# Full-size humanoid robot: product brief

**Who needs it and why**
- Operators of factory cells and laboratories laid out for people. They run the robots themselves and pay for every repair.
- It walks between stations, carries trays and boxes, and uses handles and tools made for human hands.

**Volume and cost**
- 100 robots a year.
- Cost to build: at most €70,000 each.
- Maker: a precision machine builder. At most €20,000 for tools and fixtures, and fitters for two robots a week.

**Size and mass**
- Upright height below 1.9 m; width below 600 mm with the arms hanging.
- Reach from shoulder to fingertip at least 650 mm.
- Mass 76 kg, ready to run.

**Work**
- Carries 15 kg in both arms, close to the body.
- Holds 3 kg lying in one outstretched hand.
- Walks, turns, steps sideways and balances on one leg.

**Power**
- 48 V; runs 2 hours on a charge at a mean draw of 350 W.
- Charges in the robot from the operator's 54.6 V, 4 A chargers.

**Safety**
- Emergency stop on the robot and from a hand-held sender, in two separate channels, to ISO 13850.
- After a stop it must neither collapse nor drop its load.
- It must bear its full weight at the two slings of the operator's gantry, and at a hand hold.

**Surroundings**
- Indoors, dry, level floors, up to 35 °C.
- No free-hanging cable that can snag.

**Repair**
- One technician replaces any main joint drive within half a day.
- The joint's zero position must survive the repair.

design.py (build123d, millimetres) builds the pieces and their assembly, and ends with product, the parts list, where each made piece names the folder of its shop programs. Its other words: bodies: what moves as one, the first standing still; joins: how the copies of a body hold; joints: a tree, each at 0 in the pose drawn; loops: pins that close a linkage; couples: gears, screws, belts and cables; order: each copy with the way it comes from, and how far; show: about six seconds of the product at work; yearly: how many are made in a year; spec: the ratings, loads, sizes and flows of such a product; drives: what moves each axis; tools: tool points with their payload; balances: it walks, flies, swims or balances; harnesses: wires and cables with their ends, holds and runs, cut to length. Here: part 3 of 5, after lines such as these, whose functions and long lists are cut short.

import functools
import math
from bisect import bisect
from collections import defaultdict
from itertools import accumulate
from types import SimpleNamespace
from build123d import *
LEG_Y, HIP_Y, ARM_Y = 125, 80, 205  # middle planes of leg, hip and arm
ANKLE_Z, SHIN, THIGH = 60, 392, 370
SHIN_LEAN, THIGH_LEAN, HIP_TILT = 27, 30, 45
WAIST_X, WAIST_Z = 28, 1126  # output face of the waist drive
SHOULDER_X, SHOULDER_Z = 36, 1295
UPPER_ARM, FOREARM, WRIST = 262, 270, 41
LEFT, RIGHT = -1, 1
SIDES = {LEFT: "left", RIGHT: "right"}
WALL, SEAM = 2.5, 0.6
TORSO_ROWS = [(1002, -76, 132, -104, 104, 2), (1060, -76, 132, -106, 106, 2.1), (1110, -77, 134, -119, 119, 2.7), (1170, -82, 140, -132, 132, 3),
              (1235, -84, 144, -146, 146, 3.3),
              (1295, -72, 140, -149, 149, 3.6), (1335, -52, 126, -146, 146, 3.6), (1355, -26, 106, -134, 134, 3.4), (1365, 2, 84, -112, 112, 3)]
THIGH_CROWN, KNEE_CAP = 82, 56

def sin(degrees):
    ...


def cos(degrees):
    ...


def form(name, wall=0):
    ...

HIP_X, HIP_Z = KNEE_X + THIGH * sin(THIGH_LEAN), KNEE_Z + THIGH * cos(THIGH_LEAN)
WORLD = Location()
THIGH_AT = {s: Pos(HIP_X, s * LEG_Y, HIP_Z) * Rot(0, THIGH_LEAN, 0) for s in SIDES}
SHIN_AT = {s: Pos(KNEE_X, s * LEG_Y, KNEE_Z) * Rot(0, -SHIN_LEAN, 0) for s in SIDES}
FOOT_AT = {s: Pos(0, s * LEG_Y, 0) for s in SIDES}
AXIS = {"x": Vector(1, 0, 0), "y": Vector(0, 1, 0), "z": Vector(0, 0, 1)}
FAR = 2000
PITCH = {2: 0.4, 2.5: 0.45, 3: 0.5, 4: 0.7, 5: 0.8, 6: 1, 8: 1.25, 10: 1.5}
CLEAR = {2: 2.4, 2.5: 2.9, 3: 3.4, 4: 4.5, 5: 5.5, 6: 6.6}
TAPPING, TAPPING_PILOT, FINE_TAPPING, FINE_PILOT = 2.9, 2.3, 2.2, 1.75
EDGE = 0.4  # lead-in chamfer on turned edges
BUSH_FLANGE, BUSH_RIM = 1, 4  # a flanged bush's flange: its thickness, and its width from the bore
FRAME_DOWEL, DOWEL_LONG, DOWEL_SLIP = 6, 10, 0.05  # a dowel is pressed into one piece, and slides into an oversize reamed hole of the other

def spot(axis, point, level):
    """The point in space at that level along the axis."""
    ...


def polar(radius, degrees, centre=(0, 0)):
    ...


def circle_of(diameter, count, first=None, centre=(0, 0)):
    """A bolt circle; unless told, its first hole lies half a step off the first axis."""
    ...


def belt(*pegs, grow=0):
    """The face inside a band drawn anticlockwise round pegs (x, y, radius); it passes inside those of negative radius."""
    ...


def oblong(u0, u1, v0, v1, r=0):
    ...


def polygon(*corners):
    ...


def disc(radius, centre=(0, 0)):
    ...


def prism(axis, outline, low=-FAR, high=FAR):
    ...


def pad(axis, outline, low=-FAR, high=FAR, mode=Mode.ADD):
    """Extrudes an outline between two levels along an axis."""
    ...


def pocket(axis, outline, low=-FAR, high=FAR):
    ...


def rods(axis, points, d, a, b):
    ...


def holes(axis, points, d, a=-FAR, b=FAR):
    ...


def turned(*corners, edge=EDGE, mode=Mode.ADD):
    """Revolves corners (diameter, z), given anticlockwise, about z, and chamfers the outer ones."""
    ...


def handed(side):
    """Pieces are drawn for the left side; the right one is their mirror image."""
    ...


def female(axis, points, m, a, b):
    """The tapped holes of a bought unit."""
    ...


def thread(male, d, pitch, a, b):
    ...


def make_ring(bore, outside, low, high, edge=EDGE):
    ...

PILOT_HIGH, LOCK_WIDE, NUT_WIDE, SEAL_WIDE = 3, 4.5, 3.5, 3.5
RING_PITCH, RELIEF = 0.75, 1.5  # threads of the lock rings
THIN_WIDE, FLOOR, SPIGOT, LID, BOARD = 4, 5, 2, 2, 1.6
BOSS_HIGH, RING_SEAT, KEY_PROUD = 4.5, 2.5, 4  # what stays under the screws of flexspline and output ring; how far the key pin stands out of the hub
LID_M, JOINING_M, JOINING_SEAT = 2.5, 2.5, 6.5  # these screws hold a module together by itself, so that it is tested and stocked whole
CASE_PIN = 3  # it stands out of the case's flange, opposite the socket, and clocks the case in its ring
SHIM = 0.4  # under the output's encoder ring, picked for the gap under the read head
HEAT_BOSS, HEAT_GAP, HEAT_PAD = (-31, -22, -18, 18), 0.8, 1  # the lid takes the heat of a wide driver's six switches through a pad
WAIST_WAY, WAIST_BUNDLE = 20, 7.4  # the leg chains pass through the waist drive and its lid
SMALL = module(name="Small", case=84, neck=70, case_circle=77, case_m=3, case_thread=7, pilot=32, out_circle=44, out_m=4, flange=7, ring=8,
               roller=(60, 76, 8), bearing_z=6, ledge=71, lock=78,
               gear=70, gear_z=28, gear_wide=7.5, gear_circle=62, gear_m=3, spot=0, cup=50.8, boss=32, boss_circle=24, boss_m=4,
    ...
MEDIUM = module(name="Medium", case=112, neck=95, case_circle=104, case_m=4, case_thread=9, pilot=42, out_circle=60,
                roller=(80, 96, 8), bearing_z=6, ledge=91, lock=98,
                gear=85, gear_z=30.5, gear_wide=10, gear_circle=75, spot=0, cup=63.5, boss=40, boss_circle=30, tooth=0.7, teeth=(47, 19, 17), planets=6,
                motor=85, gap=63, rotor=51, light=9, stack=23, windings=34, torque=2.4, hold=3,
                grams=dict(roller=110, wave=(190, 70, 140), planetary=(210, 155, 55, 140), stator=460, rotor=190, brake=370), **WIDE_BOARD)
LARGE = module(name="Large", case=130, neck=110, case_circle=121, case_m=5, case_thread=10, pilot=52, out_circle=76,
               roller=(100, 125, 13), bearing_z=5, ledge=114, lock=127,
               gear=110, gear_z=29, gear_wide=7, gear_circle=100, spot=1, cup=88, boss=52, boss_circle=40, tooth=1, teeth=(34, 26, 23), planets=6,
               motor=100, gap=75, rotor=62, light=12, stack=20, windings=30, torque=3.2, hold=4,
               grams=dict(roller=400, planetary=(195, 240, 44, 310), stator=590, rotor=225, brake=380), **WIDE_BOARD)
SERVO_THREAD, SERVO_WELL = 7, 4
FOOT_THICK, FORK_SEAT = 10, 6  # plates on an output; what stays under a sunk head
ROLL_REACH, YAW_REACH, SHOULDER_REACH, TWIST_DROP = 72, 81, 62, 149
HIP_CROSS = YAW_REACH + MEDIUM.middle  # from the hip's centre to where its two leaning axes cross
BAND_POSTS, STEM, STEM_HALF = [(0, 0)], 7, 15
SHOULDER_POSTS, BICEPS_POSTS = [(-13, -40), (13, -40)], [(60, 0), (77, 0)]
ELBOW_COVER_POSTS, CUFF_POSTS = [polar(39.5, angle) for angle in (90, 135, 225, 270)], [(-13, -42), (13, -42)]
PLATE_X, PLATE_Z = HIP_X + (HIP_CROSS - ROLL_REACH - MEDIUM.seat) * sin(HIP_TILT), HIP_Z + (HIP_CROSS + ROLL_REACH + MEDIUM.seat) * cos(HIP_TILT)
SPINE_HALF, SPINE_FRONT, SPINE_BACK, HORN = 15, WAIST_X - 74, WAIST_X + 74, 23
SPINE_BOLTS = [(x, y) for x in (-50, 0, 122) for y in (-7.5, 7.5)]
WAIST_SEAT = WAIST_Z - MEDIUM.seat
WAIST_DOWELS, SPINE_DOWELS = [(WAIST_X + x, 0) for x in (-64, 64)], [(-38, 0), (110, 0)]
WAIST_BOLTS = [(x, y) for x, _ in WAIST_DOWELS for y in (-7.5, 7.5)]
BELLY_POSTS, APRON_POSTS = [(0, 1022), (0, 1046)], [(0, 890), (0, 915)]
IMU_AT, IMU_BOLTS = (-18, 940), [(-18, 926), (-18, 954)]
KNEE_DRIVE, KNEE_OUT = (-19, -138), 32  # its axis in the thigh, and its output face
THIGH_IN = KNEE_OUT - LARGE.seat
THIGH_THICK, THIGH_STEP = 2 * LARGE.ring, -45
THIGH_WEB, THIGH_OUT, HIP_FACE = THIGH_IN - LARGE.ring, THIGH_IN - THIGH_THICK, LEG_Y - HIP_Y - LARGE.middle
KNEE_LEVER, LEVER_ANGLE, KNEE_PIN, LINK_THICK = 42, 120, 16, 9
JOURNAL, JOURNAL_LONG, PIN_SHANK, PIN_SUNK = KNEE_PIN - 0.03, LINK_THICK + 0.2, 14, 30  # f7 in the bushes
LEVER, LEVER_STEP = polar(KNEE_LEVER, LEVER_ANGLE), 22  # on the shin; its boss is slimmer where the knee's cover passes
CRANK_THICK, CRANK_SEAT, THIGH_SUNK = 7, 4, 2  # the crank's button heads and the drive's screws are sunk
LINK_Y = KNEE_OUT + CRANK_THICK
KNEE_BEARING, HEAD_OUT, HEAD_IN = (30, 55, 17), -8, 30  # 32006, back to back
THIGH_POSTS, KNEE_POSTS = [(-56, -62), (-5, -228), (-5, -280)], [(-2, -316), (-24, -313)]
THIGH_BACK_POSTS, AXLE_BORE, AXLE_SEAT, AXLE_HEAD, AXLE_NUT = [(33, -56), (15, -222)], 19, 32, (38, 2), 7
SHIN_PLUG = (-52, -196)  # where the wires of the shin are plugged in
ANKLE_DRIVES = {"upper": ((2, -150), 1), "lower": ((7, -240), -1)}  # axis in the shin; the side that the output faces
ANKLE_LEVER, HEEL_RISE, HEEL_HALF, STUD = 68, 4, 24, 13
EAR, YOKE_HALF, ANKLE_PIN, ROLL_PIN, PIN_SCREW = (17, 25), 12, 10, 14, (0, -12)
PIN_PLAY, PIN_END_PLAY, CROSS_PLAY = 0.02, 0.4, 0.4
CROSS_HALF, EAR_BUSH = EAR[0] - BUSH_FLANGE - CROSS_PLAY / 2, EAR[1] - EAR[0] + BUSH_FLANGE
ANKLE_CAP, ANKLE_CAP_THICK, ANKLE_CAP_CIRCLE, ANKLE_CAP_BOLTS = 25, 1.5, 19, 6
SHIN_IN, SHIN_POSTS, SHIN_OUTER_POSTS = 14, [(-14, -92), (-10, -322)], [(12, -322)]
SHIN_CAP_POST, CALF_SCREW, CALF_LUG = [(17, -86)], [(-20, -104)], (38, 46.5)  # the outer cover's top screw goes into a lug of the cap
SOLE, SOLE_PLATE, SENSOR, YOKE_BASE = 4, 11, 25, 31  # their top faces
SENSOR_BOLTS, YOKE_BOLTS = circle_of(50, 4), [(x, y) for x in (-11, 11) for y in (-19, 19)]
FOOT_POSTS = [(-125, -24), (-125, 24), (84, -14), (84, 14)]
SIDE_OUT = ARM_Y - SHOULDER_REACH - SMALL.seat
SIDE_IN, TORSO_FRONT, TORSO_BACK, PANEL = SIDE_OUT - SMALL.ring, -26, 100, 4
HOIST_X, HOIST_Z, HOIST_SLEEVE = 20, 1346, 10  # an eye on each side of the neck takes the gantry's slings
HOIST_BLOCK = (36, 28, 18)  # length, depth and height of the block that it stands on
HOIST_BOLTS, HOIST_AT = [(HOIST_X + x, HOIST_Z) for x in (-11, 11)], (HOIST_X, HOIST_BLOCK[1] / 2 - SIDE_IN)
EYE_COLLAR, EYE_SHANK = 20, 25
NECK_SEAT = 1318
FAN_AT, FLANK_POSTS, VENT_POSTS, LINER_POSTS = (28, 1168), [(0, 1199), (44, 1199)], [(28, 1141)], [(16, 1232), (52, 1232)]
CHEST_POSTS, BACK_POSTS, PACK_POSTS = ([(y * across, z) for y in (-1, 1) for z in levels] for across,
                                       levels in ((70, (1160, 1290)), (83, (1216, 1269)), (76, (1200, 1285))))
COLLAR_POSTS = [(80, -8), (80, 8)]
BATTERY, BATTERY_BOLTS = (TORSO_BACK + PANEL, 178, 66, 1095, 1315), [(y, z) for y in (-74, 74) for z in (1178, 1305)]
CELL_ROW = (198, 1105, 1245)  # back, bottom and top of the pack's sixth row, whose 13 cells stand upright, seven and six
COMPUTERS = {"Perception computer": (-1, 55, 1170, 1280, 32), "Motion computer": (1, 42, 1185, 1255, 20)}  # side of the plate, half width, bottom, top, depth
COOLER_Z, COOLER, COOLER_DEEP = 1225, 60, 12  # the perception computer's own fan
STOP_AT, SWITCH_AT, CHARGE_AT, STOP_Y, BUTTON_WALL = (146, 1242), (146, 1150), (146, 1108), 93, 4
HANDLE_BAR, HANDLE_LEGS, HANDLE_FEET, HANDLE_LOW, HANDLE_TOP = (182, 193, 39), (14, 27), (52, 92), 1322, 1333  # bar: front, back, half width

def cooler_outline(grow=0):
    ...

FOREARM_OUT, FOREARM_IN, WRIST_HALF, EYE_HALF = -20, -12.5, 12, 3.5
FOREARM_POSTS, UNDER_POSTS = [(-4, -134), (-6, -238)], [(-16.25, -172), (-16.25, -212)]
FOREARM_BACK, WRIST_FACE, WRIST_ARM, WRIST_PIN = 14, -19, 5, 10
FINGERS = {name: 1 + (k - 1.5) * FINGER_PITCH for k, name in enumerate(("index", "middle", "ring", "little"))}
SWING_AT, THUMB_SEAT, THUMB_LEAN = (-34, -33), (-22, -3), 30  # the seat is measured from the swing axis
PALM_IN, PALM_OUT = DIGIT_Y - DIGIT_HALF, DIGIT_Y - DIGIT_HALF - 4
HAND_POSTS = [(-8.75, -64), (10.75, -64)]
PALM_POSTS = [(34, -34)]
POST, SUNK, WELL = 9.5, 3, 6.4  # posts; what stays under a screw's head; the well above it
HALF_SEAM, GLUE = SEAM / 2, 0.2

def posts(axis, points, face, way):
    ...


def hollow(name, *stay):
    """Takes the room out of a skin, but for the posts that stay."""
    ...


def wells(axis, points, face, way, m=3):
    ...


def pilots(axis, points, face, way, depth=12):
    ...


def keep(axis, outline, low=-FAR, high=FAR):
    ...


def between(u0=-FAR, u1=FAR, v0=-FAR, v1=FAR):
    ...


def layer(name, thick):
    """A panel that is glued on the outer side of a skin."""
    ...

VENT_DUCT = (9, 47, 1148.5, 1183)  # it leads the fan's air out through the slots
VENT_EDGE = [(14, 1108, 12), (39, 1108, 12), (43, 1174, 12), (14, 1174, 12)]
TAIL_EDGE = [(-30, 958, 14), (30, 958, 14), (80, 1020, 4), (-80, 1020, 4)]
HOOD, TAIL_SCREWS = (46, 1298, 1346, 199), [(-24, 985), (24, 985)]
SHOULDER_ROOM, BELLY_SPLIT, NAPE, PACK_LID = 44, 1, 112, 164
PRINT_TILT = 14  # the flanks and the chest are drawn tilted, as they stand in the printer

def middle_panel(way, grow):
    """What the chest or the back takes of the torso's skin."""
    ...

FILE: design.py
def make_side_vent(side):
    way = oblong(*VENT_DUCT, 6)
    duct = prism("y", oblong(*(v + 2 * k for v, k in zip(VENT_DUCT, (-1, 1, -1, 1))), 8) - way, high=-SIDE_OUT - HALF_SEAM)
    with BuildPart() as vent:
        add(form("torso"))
        keep("y", belt(*VENT_EDGE, grow=-HALF_SEAM), high=0)
        hollow("torso", *posts("y", VENT_POSTS, -SIDE_OUT, -1), duct)
        for z in range(1152, 1180, 6):
            pocket("y", oblong(11, 45, z, z + 4, 1.9))
        wells("y", VENT_POSTS, -SIDE_OUT, -1)
        handed(side)
    return vent.part


def make_chest_cover():
    """The perception computer's fan draws its air through the grille and a collar; the side fans blow it out."""
    face = TORSO_FRONT - PANEL
    collar = prism("x", cooler_outline(1) - cooler_outline(-1), high=face - COMPUTERS["Perception computer"][4] - COOLER_DEEP - 0.5)
    with BuildPart() as cover:
        add(form("torso"))
        add(middle_panel(-1, -HALF_SEAM), mode=Mode.INTERSECT)
        hollow("torso", *posts("x", CHEST_POSTS, face, -1), collar)
        for z in range(COOLER_Z - 24, COOLER_Z + 25, 6):
            pocket("x", oblong(-26, 26, z - 2, z + 2, 1.9))
        add(form("collar", -1), mode=Mode.SUBTRACT)
        wells("x", CHEST_POSTS, face, -1)
        holes("z", [(HOIST_X, side * HOIST_AT[1]) for side in SIDES], EYE_COLLAR + 1, HOIST_Z)
        add(cover.part.rotate(Axis.Y, -PRINT_TILT, transform=True), mode=Mode.REPLACE)
    return cover.part


def make_neck_collar():
    with BuildPart() as collar:
        add(form("torso"))
        add(middle_panel(1, -HALF_SEAM), mode=Mode.INTERSECT)
        keep("y", between(u1=NAPE - HALF_SEAM, v0=SHOULDER_Z))
        hollow("torso")
        add(form("collar") & prism("y", polygon((-99, 1300), (150, 1300), (150, 1408), (-99, 1345))))
        hollow("collar", *posts("z", COLLAR_POSTS, NECK_SEAT, 1))
        add(rods("z", COLLAR_POSTS, POST, NECK_SEAT, 1340))
        wells("z", COLLAR_POSTS, NECK_SEAT, 1)
        with Locations([(HOIST_X, side * HOIST_AT[1], HOIST_Z) for side in SIDES]):  # its skirt passes the hoist blocks and their screws
            Box(*(size + room for size, room in zip(HOIST_BLOCK, (2, 12, 2))), mode=Mode.SUBTRACT)
    return collar.part


def back_shell(*stay):
    """The back with the battery's pack and the hood over the handle, before the lid is cut off. The fingers bear on the handle only."""
    (half, low, top, back), (grip, bar_end, bar_half) = HOOD, HANDLE_BAR
    with BuildPart() as shell:
        add(form("torso"))
        add(middle_panel(1, -HALF_SEAM), mode=Mode.INTERSECT)
        add(form("pack"))
        pad("y", belt((back - 7, top - 17, 7), (back - 18, top - 8, 8), (135, top - 6, 8), (178, low + 2, 8)), -half, half)
        for name in ("torso", "pack"):
            hollow(name, *stay, prism("x", oblong(-half, half, low - 4, top), grip - WALL))
        pocket("x", oblong(6 - half, half - 6, low, HANDLE_LOW + 2, 6), grip)
        pocket("x", oblong(-bar_half - 1, bar_half + 1, HANDLE_LOW - 1, HANDLE_TOP + 1.5, 1), PACK_LID, bar_end + 0.6)
    return shell.part


def make_back_housing():
    face = TORSO_BACK + PANEL
    ribs = [prism("x", belt((y, z, POST / 2), (math.copysign(93, y), z, POST / 2)), face, PACK_LID + 1) for y, z in BACK_POSTS]
    with BuildPart() as housing:
        add(back_shell(*ribs, *rods("y", [STOP_AT, SWITCH_AT, CHARGE_AT], 32, STOP_Y - BUTTON_WALL, FAR)))
        keep("y", between(u1=PACK_LID - HALF_SEAM))
        pocket("y", between(u1=NAPE + HALF_SEAM, v0=SHOULDER_Z))
        add(form("collar", -1), mode=Mode.SUBTRACT)
        wells("x", BACK_POSTS, face, 1)
        holes("y", [STOP_AT, CHARGE_AT], 16.2, 0)
        holes("y", [STOP_AT, CHARGE_AT], 27, STOP_Y)
        holes("y", [SWITCH_AT], 12.2, 0)
        holes("y", [SWITCH_AT], 18, STOP_Y)
    return housing.part


def cell_room(front, grow=0):
    """Room for the battery's sixth row of cells, which stands out of the lid."""
    back, low, top = CELL_ROW
    half = BATTERY[2] + 3.5
    outline = lambda a, b: belt((front, a, 0), (back - 4, a + 6, 6), (back - 4, b - 6, 6), (front, b, 0), grow=grow)
    return prism("y", outline(low - 3, top + 3)) & prism("z", outline(-half, half))


def make_battery_lid():
    face = TORSO_BACK + PANEL
    with BuildPart() as lid:
        add(back_shell(*posts("x", PACK_POSTS, face, 1)))
        keep("y", between(u0=PACK_LID + HALF_SEAM))
        add(cell_room(BATTERY[1] + 6, WALL))
        add(cell_room(PACK_LID), mode=Mode.SUBTRACT)
        add(rods("x", PACK_POSTS, POST, face, PACK_LID + 2))
        wells("x", PACK_POSTS, face, 1)
        for y in (-6, 6):
            pocket("x", oblong(y - 1.5, y + 1.5, 1105, 1170, 1.4))
    return lid.part


def hip_room():
    """The hip plate and its drives stand out of the belly here."""
    plate = Pos(PLATE_X, 0, PLATE_Z) * Rot(0, -HIP_TILT, 0)
    drives = [(0, y) for y in (-HIP_Y, HIP_Y)]
    return [plate * s for s in (*rods("z", drives, MEDIUM.neck + 5, 0, MEDIUM.end - MEDIUM.seat + 6),
                                prism("z", oblong(-68, 68, -142, 142, 40), -MEDIUM.seat - 8, MEDIUM.ring + 6))]


def make_belly_cover(way):
    face = SPINE_BACK if way > 0 else SPINE_FRONT
    with BuildPart() as cover:
        add(form("belly"))
        keep("z", between(*sorted((BELLY_SPLIT + way * HALF_SEAM, way * FAR))))
        hollow("belly", *posts("x", BELLY_POSTS, face, way), *(posts("x", TAIL_SCREWS, 112, 1) if way > 0 else ()))
        add(hip_room(), mode=Mode.SUBTRACT)
        wells("x", BELLY_POSTS, face, way)
        if way > 0:
            holes("x", TAIL_SCREWS, TAPPING_PILOT, 0)
            pocket("y", between(u1=58, v1=966))
        else:
            pocket("x", between(-27, 27, v1=951), -72)
            for side in SIDES:
                pocket("y", polygon((PLATE_X, PLATE_Z), (PLATE_X, PLATE_Z + 52), (PLATE_X - 52, PLATE_Z + 52)), *sorted((side * 28, side * FAR)))
    return cover.part


TAIL_SEAT = 124


def make_lower_back_panel():
    with BuildPart() as panel:
        pad("x", belt(*TAIL_EDGE), WAIST_X + 20, 200)
        keep("y", between(v1=TORSO_ROWS[0][0] - 2))
        add(Solid.make_cone(98, 104, 60, Plane((WAIST_X, 0, 942))), mode=Mode.INTERSECT)
        add(form("belly", -0.03), mode=Mode.SUBTRACT)
        holes("x", TAIL_SCREWS, CLEAR[3])
        holes("x", TAIL_SCREWS, WELL, TAIL_SEAT + 1)
        pocket("x", oblong(-5, 5, 960, 992, 4.9))
    return panel.part


def make_pelvis_apron():
    with BuildPart() as apron:
        add(form("apron"))
        keep("y", between(u1=SPINE_FRONT, v1=912 + 12))
        hollow("apron", *posts("x", APRON_POSTS, SPINE_FRONT, -1))
        add(form("belly", -SEAM), mode=Mode.SUBTRACT)
        wells("x", APRON_POSTS, SPINE_FRONT, -1)
    return apron.part


# ---------------------------------------------------------------- leg
KNEE_SEAM = -298
THIGH_EDGE = [(-150, KNEE_SEAM + 5, 5), (12, KNEE_SEAM + 5, 5), (270, -190, -255), (2, 8, 52), (0, 110, 5), (-150, 110, 5)]
PAD_EDGE = [(-17, -52, 21), (4, -54, 18), (8, 8, 20), (-8, 26, 20), (-18, -5, 21)]
THIGH_SPLIT = [(-200, -150, 1), (200, -150, 1), (200, -44, 1), (-200, 42, 1)]
SHIN_EDGE = [(-90, 12, 1), (-30, -28, 10), (70, -82, 18), (90, 40, 1), (-90, 40, 1)]
OUTER_WINDOW = [(7, -240, 35), (12, -278, 18), (50, -288, 12), (54, -182, 12), (44, -182, 12)]
INNER_WINDOW = [(2, -150, 35), (7, -240, 38), (44, -268, 12), (52, -98, 12), (36, -98, 12)]
FOOT_OPENING = [(-44, 0, 28), (-5, -4, 30), (68, -28, 14), (68, 28, 14), (-5, 4, 30)]


def knee_room():
    """Where the shin and the knee's link swing through the thigh's covers."""
    shin = Pos(0, -THIGH) * polygon((0, 0), polar(200, 232), (200, -200), (200, 250), polar(266, 70))
    link = belt((0, -THIGH, KNEE_LEVER + 22), (KNEE_DRIVE[0] + 20, KNEE_SEAM + 8, 30), (KNEE_DRIVE[0] - 18, KNEE_SEAM + 8, 30))
    return [prism("y", shin & between(v1=-205), -38, 60), prism("y", link & between(v1=KNEE_SEAM - 18), LEVER_STEP - 1, LINK_Y + LINK_THICK + 4)]


def hip_joint_room(outer=-16):
    return [prism("y", polygon((0, 0), polar(200, -32), (200, 200), (-200, 200), polar(200, 192)), outer), prism("y", disc(LARGE.case / 2 + 5), -2)]


def make_thigh_panel(side):
    with BuildPart() as panel:
        add(form("thigh"))
        keep("y", belt(*THIGH_EDGE, grow=-HALF_SEAM))
        keep("z", belt(*THIGH_SPLIT, grow=-HALF_SEAM))
        hollow("thigh", *posts("y", THIGH_POSTS, THIGH_OUT, -1))
        add(hip_joint_room(), mode=Mode.SUBTRACT)
        pilots("y", THIGH_POSTS, THIGH_OUT, -1)
        handed(side)
    return panel.part


def make_thigh_pad(side):
    with BuildPart() as cushion:
        pad("y", belt(*PAD_EDGE), -120, -30)
        layer("thigh", 3)
        handed(side)
    return cushion.part


def make_thigh_back_cover(side):
    with BuildPart() as cover:
        add(form("thigh"))
        keep("y", between(u0=-20, v0=KNEE_SEAM))
        pocket("y", belt(*THIGH_EDGE, grow=HALF_SEAM))
        keep("z", belt(*THIGH_SPLIT, grow=-HALF_SEAM))
        hollow("thigh", *posts("y", THIGH_BACK_POSTS, THIGH_OUT, -1))
        add(hip_joint_room() + knee_room()[:1], mode=Mode.SUBTRACT)
        wells("y", THIGH_BACK_POSTS, THIGH_OUT, -1)
        handed(side)
    return cover.part


def make_thigh_inner_cover(side):
    with BuildPart() as cover:
        add(form("thigh"))
        keep("y", between(v0=KNEE_SEAM))
        pocket("z", belt(*THIGH_SPLIT, grow=HALF_SEAM))
        hollow("thigh", *posts("y", THIGH_POSTS, THIGH_IN, 1))
        add(rods("y", THIGH_POSTS, POST, THIGH_IN, 20))
        add(hip_joint_room(-FAR) + knee_room()[:1], mode=Mode.SUBTRACT)
        wells("y", THIGH_POSTS, THIGH_IN, 1)
        handed(side)
    return cover.part


def make_knee_cover(side):
    with BuildPart() as cover:
        add(form("thigh"))
        keep("y", between(v1=KNEE_SEAM - SEAM))
        hollow("thigh", *posts("y", KNEE_POSTS, THIGH_OUT, -1))
        add(knee_room(), mode=Mode.SUBTRACT)
        pocket("y", polygon((21, -314), (40, -314), (40, KNEE_SEAM), (15, KNEE_SEAM)), LEVER_STEP - 1)  # it passes the link
        wells("y", KNEE_POSTS, THIGH_OUT, -1)
        handed(side)
    return cover.part


def knee_hollow(grow=0):
    """The top of the shin, which the knee turns in."""
    with BuildPart() as room:
        revolve(belt((0, -52 - grow, 0), (30, -22, 30 + grow), (KNEE_CAP + 4 + grow, 80, 0), (0, 80, 0)), Axis.Y)
        pad("y", belt(*SHIN_EDGE, grow=grow), -90, 90)
    return room.part


def make_shin_cap(side):
    (x, z), = SHIN_CAP_POST
    with BuildPart() as cap:
        add(knee_hollow(WALL))
        pad("y", belt((x, z, 6), (x, z + 25, 6)), HEAD_OUT - SUNK, HEAD_OUT)
        pad("x", belt(*[(y, z + up, 3.8) for y, z in CALF_SCREW for up in (0, 25)]), *CALF_LUG)
        add(form("shin", WALL + SEAM), mode=Mode.INTERSECT)
        add(knee_hollow(), mode=Mode.SUBTRACT)
        pocket("y", between(u1=33), HEAD_OUT, SHIN_IN + 0.5)
        pocket("y", between(u1=-12), SHIN_IN, SHIN_IN + 10)  # for the cable
        holes("y", SHIN_CAP_POST, CLEAR[3])
        holes("x", CALF_SCREW, TAPPING_PILOT)
        handed(side)
    return cap.part

def make_shin_cover(side, way):
    face, (centre, _) = SHIN_IN if way > 0 else HEAD_OUT, ANKLE_DRIVES["upper" if way > 0 else "lower"]
    with BuildPart() as cover:
        add(form("shin"))
        keep("z", between(-FAR, FAR, *sorted((way * HALF_SEAM, way * FAR))))
        hollow("shin", *posts("y", SHIN_POSTS + SHIN_OUTER_POSTS * (way < 0), face, way), *posts("x", CALF_SCREW * (way < 0), CALF_LUG[1], 1))
        add(knee_hollow(), mode=Mode.SUBTRACT)
        pocket("y", belt(*(INNER_WINDOW if way > 0 else OUTER_WINDOW)), *sorted((way * 26, way * FAR)))
        holes("y", [centre], SMALL.case + 2, way * 20, way * FAR)
        if way > 0:
            wells("y", SHIN_POSTS, face, 1)
        else:
            pilots("y", SHIN_POSTS, face, -1)
            wells("y", SHIN_OUTER_POSTS, face, -1)
            wells("x", CALF_SCREW, CALF_LUG[1], 1)
        handed(side)
    return cover.part


def make_foot_cover():
    with BuildPart() as cover:
        add(form("foot"))
        keep("y", between(v0=SOLE + 0.3))
        hollow("foot", *posts("z", FOOT_POSTS, SOLE_PLATE, 1))
        pocket("z", belt(*FOOT_OPENING), 34)
        pilots("z", FOOT_POSTS, SOLE_PLATE, 1, 10)
    return cover.part


# ---------------------------------------------------------------- arm
BAND, BAND_HALF, EAR_GAP, SHOULDER_SPLIT = 50, 34, 12, -18
SHOULDER_TIES, CUFF_TIES, CUFF_SPLIT = [(-43, -76), (43, -76)], [(-38, -92), (36, -92)], 4
BICEPS_EDGE = [(-70, -170, 1), (-3, -272, 10), (48, -285, 8), (70, -100, 1), (-70, -100, 1)]
ELBOW_PLATE = [(2, -268, 9), (16, -266, 9), (16, -218, 7), (-14, -220, 7)]
UNDERSIDE = [(34, -146, 20), (26, -280, 10), (80, -280, 5), (80, -131, 5)]
UNDERSIDE_SLOTS = (-168, -190, -212)
HAND_PLATE = [(-28, -80, 5), (33, -80, 5), (16, -24, 8), (-20, -22, 8)]
CROOK = [(-16, -300, 34), (20, -300, 34), (2, -198, 48.5)]  # room for the bent forearm
ELBOW_FLEX = 130


def make_shoulder_band():
    rim = SMALL.case / 2 + 2
    with BuildPart() as band:
        add(make_ring(2 * (BAND - WALL), 2 * BAND, -BAND_HALF, BAND_HALF, 0.8))
        for way in (-1, 1):
            add(rods("y", BAND_POSTS, POST, way * rim, way * (BAND - 1)))
            holes("y", BAND_POSTS, CLEAR[3], 0, way * FAR)
            holes("y", BAND_POSTS, WELL, way * (rim + SUNK), way * FAR)
        keep("z", between(u1=16))
    return band.part


def make_shoulder_cover(way):
    face, gap = SMALL.middle + FOOT_THICK, BAND_HALF + EAR_GAP
    with BuildPart() as cover:
        add(form("shoulder"))
        keep("z", between(*sorted((SHOULDER_SPLIT + way * HALF_SEAM, way * FAR))))
        hollow("shoulder", *posts("x", SHOULDER_POSTS, face, 1), *rods("x", SHOULDER_TIES, POST, -FAR, -4))
        add(prism("x", belt((0, 0, BAND + 2), (60, 0, 40), (0, 60, 48), (-60, 0, 40))) & prism("y", oblong(-gap, gap, -44, FAR, EAR_GAP - 1)), mode=Mode.SUBTRACT)
        pocket("x", belt((0, 0, BAND + 2), (60, 0, 40), (0, 60, 48)), -gap, gap)
        pocket("x", belt((0, 0, BAND + 2), (0, 60, 48), (-60, 0, 40)), -BAND_HALF - 1, BAND_HALF + 1)  # the gaps beside the band end in a round
        if way > 0:
            wells("x", SHOULDER_POSTS, face, 1)
            pilots("x", SHOULDER_TIES, SHOULDER_SPLIT, 1)
        else:
            wells("x", SHOULDER_TIES, SHOULDER_SPLIT - HALF_SEAM, -1)
    return cover.part


def make_upper_arm_cover(side, way):
    stem = [(y, x - UPPER_ARM) for x, y in BICEPS_POSTS]
    with BuildPart() as cover:
        add(form("biceps"))
        keep("z", between(-FAR, FAR, *sorted((way * HALF_SEAM, way * FAR))))
        if way < 0:
            add(prism("y", belt(*ELBOW_PLATE), -70, -30) & Pos(0, -2, 0) * form("biceps"))
        hollow("biceps", *posts("y", stem, way * STEM, way))
        keep("y", belt(*BICEPS_EDGE))
        pocket("x", belt(*CROOK), high=-8)
        if way > 0:
            pocket("y", disc(52, (0, -UPPER_ARM)), 18)
            pocket("y", belt((-22, 30 - UPPER_ARM, 14), (-32, 64 - UPPER_ARM, 24)), 18)
            wells("y", stem, STEM, 1)
        else:
            pilots("y", stem, -STEM, -1)
        handed(side)
    return cover.part


def make_elbow_cover(side):
    low, top, rim, points = SMALL.ring / 2, SMALL.end - SMALL.middle - 2, SMALL.case + 4, ELBOW_COVER_POSTS[:2]
    with BuildPart() as room:
        turned((0, 0), (rim - 4, 0), (rim - 4, top - 5), (rim - 7, top - WALL), (0, top - WALL), edge=0)
        for x, y in points:
            pocket("z", belt((x, y, 4.1), (1.2 * x, 1.2 * y, 4.1)))
    with BuildPart() as cover:
        turned((SMALL.neck + 0.4, low), (rim, low), (rim, top - 4), (rim - 6, top), (SMALL.neck + 0.4, top))
        add(room.part, mode=Mode.SUBTRACT)
        keep("z", polygon((-50, -9), (0, 0), (30, 50), (-50, 50)))
        holes("z", points, CLEAR[3])
        holes("z", points, 6, low + SUNK)
        handed(side)
    return cover.part


def make_cuff(side, way):
    face = SMALL.middle + FOOT_THICK
    with BuildPart() as cuff:
        add(form("cuff"))
        keep("z", between(-FAR, FAR, *sorted((CUFF_SPLIT + way * HALF_SEAM, way * FAR))))
        hollow("cuff", *posts("y", CUFF_POSTS, face, 1), *rods("y", CUFF_TIES, POST, -12, FAR))
        pocket("y", polygon((-70, -72), (-15, -50), (70, -50), (70, 70), (-70, 70)), high=SMALL.middle + 3)
        if way > 0:
            wells("y", CUFF_POSTS, face, 1)
            wells("y", CUFF_TIES, CUFF_SPLIT + HALF_SEAM, 1)
        else:
            pilots("y", CUFF_TIES, CUFF_SPLIT, -1)
        handed(side)
    return cuff.part


def make_forearm_cover(side, way):
    face = FOREARM_IN if way > 0 else FOREARM_OUT
    with BuildPart() as cover:
        add(form("forearm"))
        keep("z", between(-FAR, FAR, *sorted((way * HALF_SEAM, way * FAR))))
        hollow("forearm", *posts("y", FOREARM_POSTS, face, way))
        pocket("y", belt(*UNDERSIDE, grow=HALF_SEAM))
        pocket("y", polygon((-50, -270), (0, -270), (-50, -246)))
        if way > 0:
            add(rods("y", FOREARM_POSTS, POST, face, 1))
            wells("y", FOREARM_POSTS, face, 1)
        else:
            pilots("y", FOREARM_POSTS, face, -1, 10)
        handed(side)
    return cover.part


def make_forearm_underside(side):
    with BuildPart() as cover:
        add(form("forearm"))
        keep("y", belt(*UNDERSIDE, grow=-HALF_SEAM))
        hollow("forearm", *posts("x", UNDER_POSTS, FOREARM_BACK, 1))
        pocket("y", polygon((6, -270), (60, -270), (60, -232)))
        for z in UNDERSIDE_SLOTS:
            pocket("y", oblong(21, 23.5, z - 7, z + 7, 1.2), high=-24)
        add(rods("x", UNDER_POSTS, POST, FOREARM_BACK, 20))
        wells("x", UNDER_POSTS, FOREARM_BACK, 1)
        handed(side)
    return cover.part


def make_hand_cover(side, way):
    points, face = (PALM_POSTS, PALM_IN) if way > 0 else (HAND_POSTS, PALM_OUT)
    with BuildPart() as cover:
        add(form("palm"))
        keep("z", between(-FAR, FAR, *sorted((PALM_IN + way * HALF_SEAM, way * FAR))))
        hollow("palm", *posts("y", points, face, way))
        pocket("y", between(u1=WRIST_FACE + 4.5, v0=-12))
        if way > 0:
            pocket("y", between(u1=SWING_AT[0] + 9, v0=-58))
            add(rods("y", points, POST, face, face + 1))
        holes("y", points, CLEAR[2.5])
        holes("y", points, 5.4, face + way * SUNK, face + way * FAR)
        handed(side)
    return cover.part


def make_hand_plate(side):
    with BuildPart() as plate:
        pad("y", belt(*HAND_PLATE), -40, -8)
        holes("y", [(x, -90) for x in FINGERS.values()], 16)  # a scallop over each knuckle
        layer("palm", 1.6)
        handed(side)
    return plate.part


# ================================================================ parts list, places, joints and order of assembly
PIECES, PLACES, BODIES = {}, defaultdict(list), defaultdict(list, pelvis=[])
JOINS, JOINTS, LOOPS, COUPLES, DRIVES, ORDER = [], [], [], [], [], []
SEATS, MOUNTS = {}, {}  # of each drive: its frames, sizes and board; tie mounts
BLACK, BRIGHT, SILVER, MATT, GLOSS = "#131315 anodised aluminium", "anodised aluminium", "#c9ccd0 paint", "#141518 matt paint", "#08080a gloss paint"
ALLOY, STEEL, LOCKED = "aluminium 7075-T6", "alloy steel 42CrMo4", " thread lock"  # every screw in metal is set with medium thread lock, which also seals its hole
UP, DOWN, BACK, FRONT, IN, OUT = (0, 0, 1), (0, 0, -1), (1, 0, 0), (-1, 0, 0), (0, 1, 0), (0, -1, 0)  # on the left side


def made(name, material=ALLOY, finish=BLACK, folder=None, **more):
    PIECES[name] = {"folder": (folder or name).lower().replace(" ", "_"), "material": material, "finish": finish, **more}
    return name


def bought(name, what, material=None, finish=None, grams=None, **more):
    PIECES[name] = {k: v for k, v in dict(bought=what, material=material, finish=finish, grams=grams, **more).items() if v}
    return name


class Frame:
    """A link's coordinates. Those of the right side take the left side's numbers."""

    def __init__(self, at, side=LEFT):
        self.at, self.flip = at, -side

    def way(self, v):
        x, y, z = v
        return (Location((0, 0, 0), self.at.orientation) * Pos(x, y * self.flip, z)).position

    def point(self, p):
        return self.at.position + self.way(p)

    def sub(self, origin=(0, 0, 0), z=UP, x=None, y=None):
        x = self.way(y).cross(self.way(z)) if y else self.way(x or (BACK if abs(Vector(z).normalized().X) < 0.5 else IN))
        return Frame(Location(Plane(self.point(origin), x_dir=x, z_dir=self.way(z))))

    def moved(self, by):
        """The same side's frame, shifted or turned as on the left side."""
        p, (a, b, c) = by.position, by.orientation
        return Frame(self.at * Pos(p.X, p.Y * self.flip, p.Z) * Rot(a * self.flip, b, c * self.flip), -self.flip)


def put(piece, frame, body):
    PLACES[piece].append(frame.at)
    BODIES[body].append(name := f"{piece}-{len(PLACES[piece])}")
    return name


def step(steps, names, way=None, travel=0):
    steps.append({"put": [names] if isinstance(names, str) else names, **({"from": way, "travel": travel} if way else {})})
    return names


def fit(steps, piece, frame, body, way=None, travel=0):
    """Puts one copy, which comes from way, in its own frame."""
    return step(steps, put(piece, frame, body), way and frame.way(way), travel)


def group(steps, name, inner, way, travel):
    steps.append({"group": name, "steps": inner})
    return step(steps, "@" + name, way, travel)


def screws(steps, m, length, frame, axis, points, seat, way, body, kind="cap"):
    """Screws whose heads bear on the level seat, on the side way."""
    size = f"{m}x{length}"
    piece = {"cap": ("Cap screw M", "ISO4762 M"), "button": ("Button screw M", "ISO7380 M"), "tapping": ("Tapping screw ", "TAPPING ")}[kind]
    name = bought(piece[0] + size, piece[1] + size + LOCKED * (kind != "tapping"), finish="blackened steel" if kind == "tapping" else "zinc steel")
    return step(steps, [put(name, frame.sub(spot(axis, p, seat), AXIS[axis] * way), body) for p in points], frame.way(AXIS[axis] * way), length + 2)


def bearing(steps, name, what, grams, frame, outer_body, inner_body, way, travel):
    rings = [put(bought(f"{name} {ring} ring", what, "bearing steel", "ground steel", grams / 2), frame, body) for ring,
             body in (("outer", outer_body), ("inner", inner_body))]
    return step(steps, rings, frame.way(way), travel)


def dowel(steps, d, length, frame, body, holder):
    name = fit(steps, bought(f"Pin {d}x{length}", f"ISO2338 {d}x{length}"), frame, body, UP, length + 2)
    JOINS.append([name, holder, "press"])


def frame_dowels(steps, frame, axis, points, face, way, body, holder):
    """Dowels that stand half out of a face, toward way."""
    for point in points:
        dowel(steps, FRAME_DOWEL, DOWEL_LONG, frame.sub(spot(axis, point, face - way * DOWEL_LONG / 2), AXIS[axis] * way), body, holder)


def hinge(name, on, moves, frame, at=(0, 0, 0), axis=UP, limits=None, pose=0, **more):
    """Limits count from the straight limb, and turn about the axis as on the left side."""
    limits = {"range": [v - pose for v in limits]} if limits else {}
    JOINTS.append({"name": name, "type": "hinge", "on": on, "moves": moves, "at": frame.point(at), "axis": frame.way(axis) * frame.flip, **limits,
                   **more})


def loop(a, b, frame, at, axis=None):
    LOOPS.append({"between": [a, b], "at": frame.point(at), **({"axis": frame.way(axis)} if axis else {"type": "ball"})})


def stock_length(least):
    return next(v for v in (4, 5, 6, 8, 10, 12, 14, 16, 18, 20, 22, 25, 30, 35, 40, 45) if v >= least)


def joint_module(name, m, ratio, at, link, case, output, passes=True):
    """Builds one module aside, for the hinge of that name. at clocks its case, link its output and its key pin.

    passes: the bus goes down its shaft. Gives its steps, and its stator and rotor."""
    size, rotor, cage, wave, steps, motor = m.name, name + " rotor", name + " cage", ratio == WAVE_RATIO, [], []
    driver = "Small" if m is SMALL else "Large"
    (bore, outside, wide), low, mouth = m.roller, m.bearing_end, m.bearing_z - LOCK_WIDE
    level = lambda z: at.sub((0, 0, z))
    if wave:
        what = f"strain wave reducer, hollow cup component set {m.cup / 2.54:.0f}, {ratio} to 1"
        gears = [bought(f"{size} {part}", what, "alloy steel", "bright steel", grams) for part,
                 grams in zip(("circular spline", "flexspline", "wave generator"), m.grams["wave"])]
    else:
        what = (f"planetary reducer, hollow Wolfrom component set {m.gear}, module {m.tooth}, sun {m.teeth[0]}, {m.planets} planets {m.teeth[1]}/{m.teeth[2]}, "
                f"rings {m.fixed_teeth}/{m.output_teeth}, {ratio:.1f} to 1")
        gears = [bought(f"{size} {part}", what, "alloy steel", "bright steel", grams) for part,
                 grams in zip(("ring gear", "output ring gear", "sun gear", "planet carrier"), m.grams["planetary"])]
    hub = fit(steps, made(f"{size} output hub", finish=BRIGHT, threads=[thread(True, bore - 1, RING_PITCH, low + EDGE, low + NUT_WIDE - EDGE)]), link,
              output)
    races = bearing(steps, f"{size} crossed roller bearing", f"crossed roller bearing {bore} x {outside} x {wide}, sealed", m.grams["roller"],
                    level(m.bearing_z), case, output, UP, wide + 6)
    nut = fit(steps, made(f"{size} inner lock ring", finish=BRIGHT, threads=[thread(False, bore - 1, RING_PITCH, low, low + NUT_WIDE)]), at, output, UP, 6)
    shell = fit(steps, made(f"{size} gear housing", threads=[thread(False, m.lock, RING_PITCH, mouth, m.bearing_z)]), at, case, UP, wide + 12)
    lock = fit(steps, made(f"{size} outer lock ring", threads=[thread(True, m.lock, RING_PITCH, mouth, m.bearing_z)]), at, case, DOWN, 12)
    seal = fit(steps, bought(f"{size} lip seal", f"shaft seal {bore + 4} x {outside - 6} x {SEAL_WIDE}", "rubber NBR", "black rubber", 3), at, case, DOWN, 10)
    tube = fit(steps, made(f"{size} cable tube", "aluminium 6061-T6", "aluminium"), at, output, UP, 35)
    for point in m.dowel_holes:
        dowel(steps, m.dowel, DOWEL_LONG, link.sub((*point, m.flange + BOSS_HIGH - DOWEL_LONG - 0.2)), output, hub)
    dowel(steps, m.dowel, DOWEL_LONG, link.sub((m.key, 0, DOWEL_LONG - KEY_PROUD), DOWN), output, hub)
    slow, under = fit(steps, gears[1], link, output, UP, m.board_z), BOSS_HIGH if wave else RING_SEAT
    screws(steps, m.boss_m, 12, link, "z", m.boss_holes, m.flange + under, 1, output)
    planets = None if wave else fit(steps, gears[3], at, cage, UP, m.board_z)
    fit(steps, gears[0], at, case, UP, m.board_z)
    screws(steps, m.gear_m, stock_length(m.gear_wide - m.spot + 5.5), at, "z", m.gear_holes, m.gear_end - m.spot, 1, case)

    what = f"frameless torque motor {m.motor} x {m.stack}, 48 V, {m.torque} N m"
    thin = (f"{size} shaft bearing", f"thin section ball bearing {m.shaft} x {m.thin} x {THIN_WIDE}, sealed", 6)
    housing = fit(motor, made(f"{size} motor housing"), at, case)
    dowel(motor, CASE_PIN, DOWEL_LONG, at.sub((*m.case_pin, m.seat + KEY_PROUD - DOWEL_LONG)), case, housing)
    front = bearing(motor, *thin, level(m.seat + 0.5 - THIN_WIDE), case, rotor, UP, 40)
    shaft = fit(motor, made(f"{size} motor shaft", STEEL, "blackened steel"), at, rotor, UP, m.board_z)
    magnets = fit(motor, bought(f"{size} rotor", what, "steel", "nickel", m.grams["rotor"]), at, rotor, UP, 60)
    stator = fit(motor, bought(f"{size} stator", what, "electrical steel", "copper", m.grams["stator"]), at, case, UP, 60)
    fast = fit(motor, gears[2], at, rotor, DOWN, 12)
    rear = bearing(motor, *thin, level(m.rear_z), case, rotor, UP, 30)
    back = fit(motor, made(f"{size} brake housing"), at, case, UP, 32)
    what = f"spring-applied brake {m.hold} N m, {m.brake} x {m.brake_wide}, bore {m.shaft}, 48 V, {m.pull} W to pull in"
    brake = [put(bought(f"{size} brake {part}", what, "steel", "grey steel", round(m.grams["brake"] * share)), at, body) for part, share,
             body in (("body", 0.92, case), ("disc", 0.08, rotor))]
    step(motor, brake, at.way(UP), 30)
    what = "magnetic encoder ring, sintered NdFeB N42SH, 10 axial pole pairs, on a steel dish"
    fast_ring = fit(motor, bought(f"{size} motor encoder ring", what, "steel", "nickel", round(m.poles[1] / 3)), at, rotor, UP, 22)
    group(steps, name + " motor", motor, at.way(UP), m.board_z)
    screws(steps, JOINING_M, 12, at, "z", m.joining_holes, m.split + JOINING_SEAT, 1, case)
    steady = bearing(steps, f"{driver} tube bearing", f"thin section ball bearing {m.steady[0]} x {m.steady[1]} x {THIN_WIDE}, shielded", m.steady[0] / 5,
                     level(m.steady_z), rotor, output, UP, 10)
    fit(steps, bought(f"{driver} encoder shim", f"shim ring {m.steady[0]} x {m.tube} x {SHIM}, picked in steps of 0.1", "stainless steel", "stainless steel"),
        level(m.shaft_end), output, UP, 5)
    slow_ring = fit(steps, bought(f"{size} output encoder ring", "magnetic encoder ring, two-track nonius, 32 and 31 pole pairs, absolute", "steel",
                                  "black rubber", 4), at, output, UP, 22)
    board = fit(steps, made(f"{driver} driver board", "FR4", "green"), level(m.board_z), case, UP, 15)
    screws(steps, 2.5, stock_length(m.board_z - m.floor_z + 0.5), at, "z", m.board_holes, m.board_z + BOARD, 1, case)
    gripping, lid, bundle = ("Waist", "Waist", WAIST_BUNDLE) if name == "waist" else (driver, size, m.bundle)
    what = f"split grommet that grips a {bundle} mm cable, for a {m.board_hole} mm hole, {BOARD} mm panel"
    grip = passes and fit(steps, bought(f"{gripping} cable grip", what, "silicone", "black rubber"), level(m.board_z), case, UP, 4)
    if m.cooled:
        inner, what = [], f"thermal pad, silicone gap filler {HEAT_PAD} thick, 6 W/m K, insulating, sticky on one side"
        top = fit(inner, made(f"{lid} lid"), at, case)
        cushion = fit(inner, bought("Thermal pad", what, "silicone", "grey rubber", 1), level(m.board_z + BOARD + HEAT_GAP), case, DOWN, 4)
        JOINS.append([cushion, top, "glue"])
        group(steps, name + " lid", inner, at.way(UP), m.headroom + 2)
    else:
        fit(steps, made(f"{lid} lid"), at, case, UP, 4)
    screws(steps, LID_M, stock_length(m.end - m.floor_z + 2), at, "z", m.lid_holes, m.end, 1, case)

    JOINS.extend([[seal, lock, "press"], [tube, hub, "press"], [stator, housing, "glue"], [magnets, shaft, "glue"], [fast, shaft, "glue"],
                  [brake[1], shaft, "glue"], [fast_ring, shaft, "glue"],
                  [slow_ring, tube, "glue"], [front[1], shaft, "press"], [rear[1], shaft, "press"], [front[0], housing, "glue"],
                  [rear[0], back, "glue"], [stator, board, "solder"], [brake[0], board, "solder"],
                  [races[1], hub, "press"], [races[0], shell, "glue"], [nut, hub, "glue"], [lock, shell, "glue"],
                  [steady[1], tube, "press"], [steady[0], shaft, "glue"]])
    hinge(rotor, case, rotor, at)
    sense = round(next(j for j in JOINTS if j["name"] == name)["axis"].dot(at.way(UP)))
    COUPLES.append({"follows": rotor, "drive": name, "ratio": sense * (-ratio if wave else ratio), "between": [fast, slow], "unit": True})
    if planets:
        hinge(cage, case, cage, at, (0, 0, m.cage_z + 1))
        COUPLES.append({"follows": cage, "drive": name, "ratio": sense * ratio / m.cage_ratio, "between": [planets, slow], "unit": True})
    SEATS[name] = SimpleNamespace(at=at, link=link, m=m, case=case, board=board, grip=grip)
    return steps, [stator, magnets]


def seat(steps, name, inner, thick=None):
    """Slides a module, motor first, into its ring, and screws it fast; thick: that of a ring that is thicker than usual."""
    m, at = SEATS[name].m, SEATS[name].at
    top = m.seat + (thick or m.ring)
    group(steps, name + " drive", inner, at.way(DOWN), m.end + LID_M - m.seat + 1)
    screws(steps, m.case_m, stock_length(top - m.split + 1.5 * m.case_m), at, "z", m.case_holes, top, 1, SEATS[name].case)


def mount(steps, name, *module, thick=None, **more):
    inner, motor = joint_module(name, *module, **more)
    seat(steps, name, inner, thick)
    return motor


def flange(steps, name, thick, body, kind="cap"):
    """The screws that hold a link on a module's output."""
    m, at = SEATS[name].m, SEATS[name].link
    return screws(steps, m.out_m, stock_length(thick + 1.4 * m.out_m), at, "z", m.out_holes, -thick, -1, body, kind)


def drive(joint, by, rating, brake=False, **more):
    DRIVES.append({"joint": joint, "by": by, "rated": rating[0], "peak": rating[1], "speed": rating[2], "brake": brake, **more})


def cover(steps, name, frame, body, way, finish=MATT, travel=70, material="PA12", **more):
    return fit(steps, made(name, material, finish, **more), frame, body, way, travel)


def tie_mount(steps, name, frame, at, normal, along, host, body):
    place = frame.sub(at, normal, along)
    MOUNTS[name] = fit(steps, bought("Tie mount", "adhesive mount for cable ties 2.5 wide", "PA6", "black plastic"), place, body, UP, 3), place
    JOINS.append([MOUNTS[name][0], host, "glue"])


def fit_yoke(steps, piece, frame, body, carrier, reach):
    """Screws a yoke on a module's output, and glues a tie mount between two of the screws."""
    host, m = fit(steps, made(piece), frame, body, FRONT, 8), SEATS[carrier].m
    flange(steps, carrier, FOOT_THICK, body)
    tie_mount(steps, carrier, frame, (reach - FOOT_THICK, 0, m.out_circle / 2 + 1), FRONT, UP, host, body)


def bush(steps, bore, length, frame, body, holder, travel=None):
    name = fit(steps, bought(f"Bush {bore}x{length}", f"wrapped PTFE bush {bore} x {bore + 2} x {length}", "bronze", "bronze"), frame, body, UP,
               travel or length + 1)
    JOINS.append([name, holder, "press"])


def flanged_bush(steps, bore, length, frame, body, holder):
    what = f"flanged wrapped PTFE bush {bore} x {bore + 2} x {length}, flange {bore + 2 * BUSH_RIM} x {BUSH_FLANGE}"
    JOINS.append([fit(steps, bought(f"Flanged bush {bore}x{length}", what, "bronze", "bronze"), frame, body, UP, length + 1), holder, "press"])


def retainer(steps, frame, body):
    what = bought("Link retainer", f"flange head screw M6x8, head 20,{LOCKED}", "alloy steel", "blackened steel", threads=[thread(True, 6, 1, 0, -8)])
    fit(steps, what, frame, body, UP, 10)


def spring_pin(steps, d, length, frame, body, *holders):
    name = fit(steps, bought(f"Spring pin {d}x{length}", f"slotted spring pin ISO 8752 {d} x {length}, heavy duty", "spring steel",
                             "oiled spring steel", flexible=True), frame, body, UP, length + 2)
    JOINS.extend([name, holder, "press"] for holder in holders)


def knurled_pin(steps, d, length, frame, body, holder):
    what = bought(f"Knurled pin {d}x{length}", f"hinge pin {d} x {length} for plastics, knurled at one end", "stainless steel", "stainless steel")  # drawn smooth
    JOINS.append([fit(steps, what, frame, body, UP, length + 2), holder, "press"])


def shoulder_screw(steps, m, d, length, frame, body):
    what = bought(f"Shoulder screw {d}x{length}", f"shoulder screw {d} x {length}, M{m},{LOCKED}", "alloy steel", "blackened steel",
                  threads=[thread(True, m, PITCH[m], 0, -m - 2)])
    return fit(steps, what, frame, body, UP, length + m + 4)


def servo_unit(steps, s, at, link, case, output, way, travel):
    what = f"servo actuator {s.case} x {s.length}, {s.volts} V brushless motor, strain wave gear {s.size}, 100 to 1, {s.rating[0]} N m, two absolute encoders, bus feed-through"
    fixed = bought(f"{s.name} case", what, "aluminium", BLACK, round(0.85 * s.grams),
                   threads=female("z", s.case_holes, s.m, s.length, s.length - SERVO_THREAD))
    moving = bought(f"{s.name} output", what, "steel", "bright steel", round(0.15 * s.grams), threads=female("z", s.out_holes, s.m, 0, SERVO_THREAD))
    return step(steps, [put(fixed, at, case), put(moving, link, output)], at.way(way), travel)


# Rated and peak torque at the joint in N m, and its speed in degrees a second
HIP_RATING, KNEE_RATING, WAIST_RATING, ARM_RATING = (66, 185, 480), (115, 250, 480), (67, 157, 180), (35, 82, 240)
ANKLE_PITCH_RATING, ANKLE_ROLL_RATING, DIGIT_RATING = (50, 140, 360), (27, 76, 360), (0.6, 1.2, 150)  # both motors of an ankle work each of its axes
WAVE_RATIO = 100
ROLL_AXIS, YAW_AXIS = Vector(-sin(HIP_TILT), 0, cos(HIP_TILT)), Vector(cos(HIP_TILT), 0, sin(HIP_TILT))
BODY = Frame(WORLD)
HIPS = {s: Frame(Pos(HIP_X, s * HIP_Y, HIP_Z), s) for s in SIDES}
REACH_KG, CARRY_KG = 3, 15  # in one hand at full reach; in both arms close to the body
UNITS, TOOLS, LOADS = {}, [], []  # UNITS: bought electric units, by their job


def lean(degrees):
    """A direction in the side view, from backward toward up."""
    return (cos(degrees), 0, sin(degrees))


# ---------------------------------------------------------------- pelvis
def pelvis(steps):
    plate = Frame(Pos(PLATE_X, 0, PLATE_Z) * Rot(0, -HIP_TILT, 0))
    spine = fit(steps, made("Pelvis spine"), BODY, "pelvis")
    frame_dowels(steps, plate, "z", SPINE_DOWELS, MEDIUM.ring, -1, "pelvis", spine)
    frame_dowels(steps, BODY, "z", WAIST_DOWELS, WAIST_SEAT - MEDIUM.ring, 1, "pelvis", spine)
    fit(steps, made("Hip plate"), plate, "pelvis", DOWN, 10)
    screws(steps, 5, 20, plate, "z", SPINE_BOLTS, 0, -1, "pelvis")
    UNITS["imu"] = fit(steps, bought("Inertial unit", "inertial measurement unit, 48 V, CAN", "aluminium", BLACK, 14), BODY, "pelvis", OUT, 20)
    screws(steps, 3, 8, BODY, "y", IMU_BOLTS, -SPINE_HALF - 2, -1, "pelvis")
    for s, hip in HIPS.items():
        name, face = f"{SIDES[s]} hip roll", YAW_AXIS * HIP_CROSS + ROLL_AXIS * ROLL_REACH
        hinge(name, "pelvis", name + " yoke", hip, face, ROLL_AXIS, (-20, 40))
        at, link = (hip.sub(face, ROLL_AXIS, x) for x in (YAW_AXIS + IN, -YAW_AXIS))
        limb, motor = joint_module(name, MEDIUM, MEDIUM.ratio, at, link, "pelvis", name + " yoke")
        drive(name, motor, HIP_RATING, True)
        for build in (hip_joint, leg, leg_covers):  # each leg is built aside, on its roll drive
            build(limb, s)
        seat(steps, name, limb)
    hinge("waist", "pelvis", "torso", BODY, (WAIST_X, 0, WAIST_Z), UP, (-90, 90))
    waist, (at, link) = [], (BODY.sub((WAIST_X, 0, WAIST_Z), DOWN, x) for x in ((-1, -1, 0), FRONT))
    fit(waist, made("Waist ring"), BODY, "pelvis")
    drive("waist", mount(waist, "waist", MEDIUM, WAVE_RATIO, at, link, "pelvis", "torso"), WAIST_RATING, True)
    group(steps, "waist", waist, UP, 90)
    screws(steps, 5, 20, BODY, "z", WAIST_BOLTS, WAIST_SEAT, 1, "pelvis")


# ---------------------------------------------------------------- legs
def hip_joint(steps, s):
    side, hip = SIDES[s], HIPS[s]
    roll, yaw, pitch = (f"{side} hip {axis}" for axis in ("roll", "yaw", "pitch"))
    fit_yoke(steps, "Hip roll yoke", hip.sub(YAW_AXIS * HIP_CROSS, YAW_AXIS, ROLL_AXIS), roll + " yoke", roll, ROLL_REACH)
    at, link = (hip.sub(YAW_AXIS * YAW_REACH, YAW_AXIS, x) for x in (ROLL_AXIS, OUT))
    hinge(yaw, roll + " yoke", yaw + " yoke", hip, YAW_AXIS * YAW_REACH, YAW_AXIS, (-45, 45))
    drive(yaw, mount(steps, yaw, MEDIUM, MEDIUM.ratio, at, link, roll + " yoke", yaw + " yoke"), HIP_RATING, True)
    fit_yoke(steps, "Hip yaw yoke", hip.sub(z=IN, x=YAW_AXIS), yaw + " yoke", yaw, YAW_REACH)
    hinge(pitch, yaw + " yoke", f"{side} thigh", hip, (0, -LARGE.middle, 0), IN, (-30, 100), THIGH_LEAN)
    at, link = (hip.sub((0, -LARGE.middle, 0), IN, x) for x in (YAW_AXIS, lean(-THIGH_LEAN)))
    drive(pitch, mount(steps, pitch, LARGE, LARGE.ratio, at, link, yaw + " yoke", f"{side} thigh"), KNEE_RATING, True)


def leg(steps, s):
    side, thigh, shin = SIDES[s], Frame(THIGH_AT[s], s), Frame(SHIN_AT[s], s)
    upper, lower, knee, crank, link = (f"{side} {part}" for part in ("thigh", "shin", "knee", "knee crank", "knee link"))
    frame = fit(steps, made(f"{side.title()} thigh frame"), thigh, upper, OUT, 10)
    flange(steps, f"{side} hip pitch", FOOT_THICK, upper)
    face, arm = spot("y", KNEE_DRIVE, KNEE_OUT), Vector(lean(LEVER_ANGLE + THIGH_LEAN + SHIN_LEAN))
    hinge(knee, upper, lower, shin, axis=OUT, limits=(0, 130), pose=THIGH_LEAN + SHIN_LEAN)
    hinge(crank, upper, crank, thigh, face, OUT)
    drive(knee, mount(steps, crank, LARGE, LARGE.ratio, thigh.sub(face, OUT, UP), thigh.sub(face, OUT, -arm), upper, crank, passes=False,
                      thick=THIGH_THICK - THIGH_SUNK), KNEE_RATING, True)
    fit(steps, made("Knee crank", STEEL, "blackened steel"), thigh.sub(face, IN, arm), crank, UP, 8)
    flange(steps, crank, CRANK_SEAT, crank, "button")
    for name, at, slant in (("hip", (-9, -52), -0.3), ("thigh", polar(LARGE.case_circle / 2 + 0.5, 180, KNEE_DRIVE), 0),
                            ("plug", SHIN_PLUG, 0.75), ("axle", (-9, 34 - THIGH), 0.2)):
        tie_mount(steps, f"{side} {name}", thigh, spot("y", at, THIGH_OUT), OUT, (slant, 0, -1), frame, upper)

    inner, (bore, outside, wide), end = [], KNEE_BEARING, HEAD_IN - THIGH_OUT
    axle = made("Knee axle", STEEL, "blackened steel", threads=[thread(True, bore, 1.5, end + 1, end + AXLE_NUT)])
    JOINS.append([fit(steps, axle, thigh.sub((0, THIGH_OUT, -THIGH), IN), upper, DOWN, end + AXLE_NUT + 3), frame, "press"])
    shank = fit(inner, made(f"{side.title()} shin frame"), shin, lower)
    pin = fit(inner, made("Knee pin", STEEL, "ground steel"), shin.sub(spot("y", LEVER, LINK_Y - 0.5), IN), lower, UP, PIN_SUNK + 2)
    JOINS.append([pin, shank, "press"])
    for y, way in ((HEAD_OUT, DOWN), (HEAD_IN - wide, UP)):
        rings = bearing(inner, "Knee bearing", f"taper roller bearing 32006, {bore} x {outside} x {wide}, greased", 170, shin.sub((0, y, 0), IN),
                        lower, upper, way, wide + 2)
        JOINS.append([rings[0], shank, "press"])
    motors = ankle_drives(inner, s, shin)
    for name, at, slant in (("shin", (-21, -52), -0.1), ("calf", (-18, -296), 0)):
        tie_mount(inner, f"{side} {name}", shin, spot("y", at, SHIN_IN), IN, (slant, 0, -1), shank, lower)
    group(steps, lower, inner, shin.way(IN), 50)
    fit(steps, bought("Knee lock nut", "slotted lock nut KM6, M30 x 1.5, self-locking", "steel", "blackened steel",
                      threads=[thread(False, bore, 1.5, 0, AXLE_NUT)]), thigh.sub((0, HEAD_IN, -THIGH), IN), upper, UP, 12)

    pins, inner = [spot("y", p, LINK_Y + 0.5) + arm * KNEE_LEVER for p in (KNEE_DRIVE, (0, -THIGH))], []
    bar = fit(inner, made("Knee link"), thigh.sub(pins[0], IN, pins[1] - pins[0]), link)
    for pin in pins:
        bush(inner, KNEE_PIN, LINK_THICK - 1, thigh.sub(pin + Vector(IN) * 0.5, IN), link, bar, LINK_THICK)
    group(steps, link, inner, thigh.way(IN), 12)
    for pin, body in zip(pins, (crank, lower)):
        retainer(steps, thigh.sub(pin + Vector(IN) * (LINK_THICK + 0.2), IN), body)
    hinge(link, crank, link, thigh, pins[0] + Vector(IN) * 4, IN)
    loop(link, lower, thigh, pins[1] + Vector(IN) * 4, IN)
    foot(steps, s, motors)


def ankle_drives(steps, s, shin):
    motors = {}
    for which, (centre, way) in ANKLE_DRIVES.items():
        name, face = f"{SIDES[s]} {which} ankle crank", spot("y", centre, way * SMALL.middle)
        hinge(name, f"{SIDES[s]} shin", name, shin, face, IN)
        at, link = (shin.sub(face, (0, -way, 0), x) for x in (lean(90 if way > 0 else 135), lean(HEEL_RISE - SHIN_LEAN)))
        motors[which] = mount(steps, name, SMALL, SMALL.ratio, at, link, f"{SIDES[s]} shin", name, passes=False)
    return motors


def foot(steps, s, motors):
    side, at, inner = SIDES[s], Frame(FOOT_AT[s], s), []
    body, cross, lower, centre = f"{side} foot", f"{side} ankle cross", f"{side} shin", Vector(0, 0, ANKLE_Z)
    plate = fit(inner, made("Foot plate"), at, body)
    holes_of = female("z", SENSOR_BOLTS, 5, SOLE_PLATE, SOLE_PLATE + 7) + female("z", YOKE_BOLTS, 4, SENSOR, SENSOR - 7)
    UNITS[body] = fit(inner, bought("Force sensor", "six-axis force sensor 64 x 14, 2 kN, 48 V, CAN", "aluminium", BRIGHT, 130, threads=holes_of), at,
                      body, UP, 10)
    screws(inner, 5, 10, at, "z", SENSOR_BOLTS, SOLE + 3, -1, body)
    yoke_piece = fit(inner, made("Foot yoke"), at, body, UP, 10)
    screws(inner, 4, 12, at, "z", YOKE_BOLTS, YOKE_BASE, 1, body)
    for way in (-1, 1):
        flanged_bush(inner, ROLL_PIN, EAR_BUSH, at.sub((way * EAR[0], 0, ANKLE_Z), (-way, 0, 0)), body, yoke_piece)
    block = at.sub(centre)
    fit(inner, made("Ankle cross", STEEL, "blackened steel"), block, cross, UP, 25)
    fit(inner, made("Ankle roll pin", STEEL, "ground steel"), at.sub(centre, FRONT, UP), cross, UP, 2 * EAR[1] + 2)
    cover(inner, "Foot cover", at, body, UP)
    screws(inner, TAPPING, 13, at, "z", FOOT_POSTS, SOLE + 3, -1, body, "tapping")
    JOINS.append([fit(inner, made("Sole", "rubber", "black rubber"), at, body, DOWN, 5), plate, "glue"])
    for way in (-1, 1):
        flanged_bush(steps, ANKLE_PIN, EAR_BUSH, at.sub((0, way * EAR[0], ANKLE_Z), (0, -way, 0)), lower, f"{side.title()} shin frame-1")
    group(steps, body, inner, DOWN, 30)
    what = f"pivot pin {ANKLE_PIN} f7 x {2 * EAR[1] - PIN_END_PLAY}, hardened and ground"
    fit(steps, bought("Ankle pitch pin", what, "bearing steel", "ground steel"), block.sub((0, EAR[1] - PIN_END_PLAY / 2, 0), OUT), cross, UP, 2 * EAR[1] + 2)
    # The set screw only makes the pin turn with the cross, in the bushes; the caps keep it in.
    fit(steps, bought("Set screw M4x5", "ISO4026 M4x5" + LOCKED, finish="blackened steel"), block.sub((*PIN_SCREW, ANKLE_PIN / 2 + 5)), cross, UP, 7)
    for way in (-1, 1):
        ear = Frame(SHIN_AT[s], s).sub((0, way * EAR[1], -SHIN), (0, way, 0))
        fit(steps, made("Ankle cap", "aluminium 5052-H32"), ear, lower, UP, 3)
        screws(steps, 2.5, 6, ear, "z", circle_of(ANKLE_CAP_CIRCLE, ANKLE_CAP_BOLTS), ANKLE_CAP_THICK, 1, lower)
    hinge(f"{side} ankle pitch", lower, cross, at, centre, IN, (-42, 58), SHIN_LEAN)
    hinge(f"{side} ankle roll", cross, body, at, centre, BACK, (-20, 20))
    drive(f"{side} ankle pitch", motors["upper"], ANKLE_PITCH_RATING, True, **{"with": f"{side} ankle roll"})
    drive(f"{side} ankle roll", motors["lower"], ANKLE_ROLL_RATING, True, **{"with": f"{side} ankle pitch"})
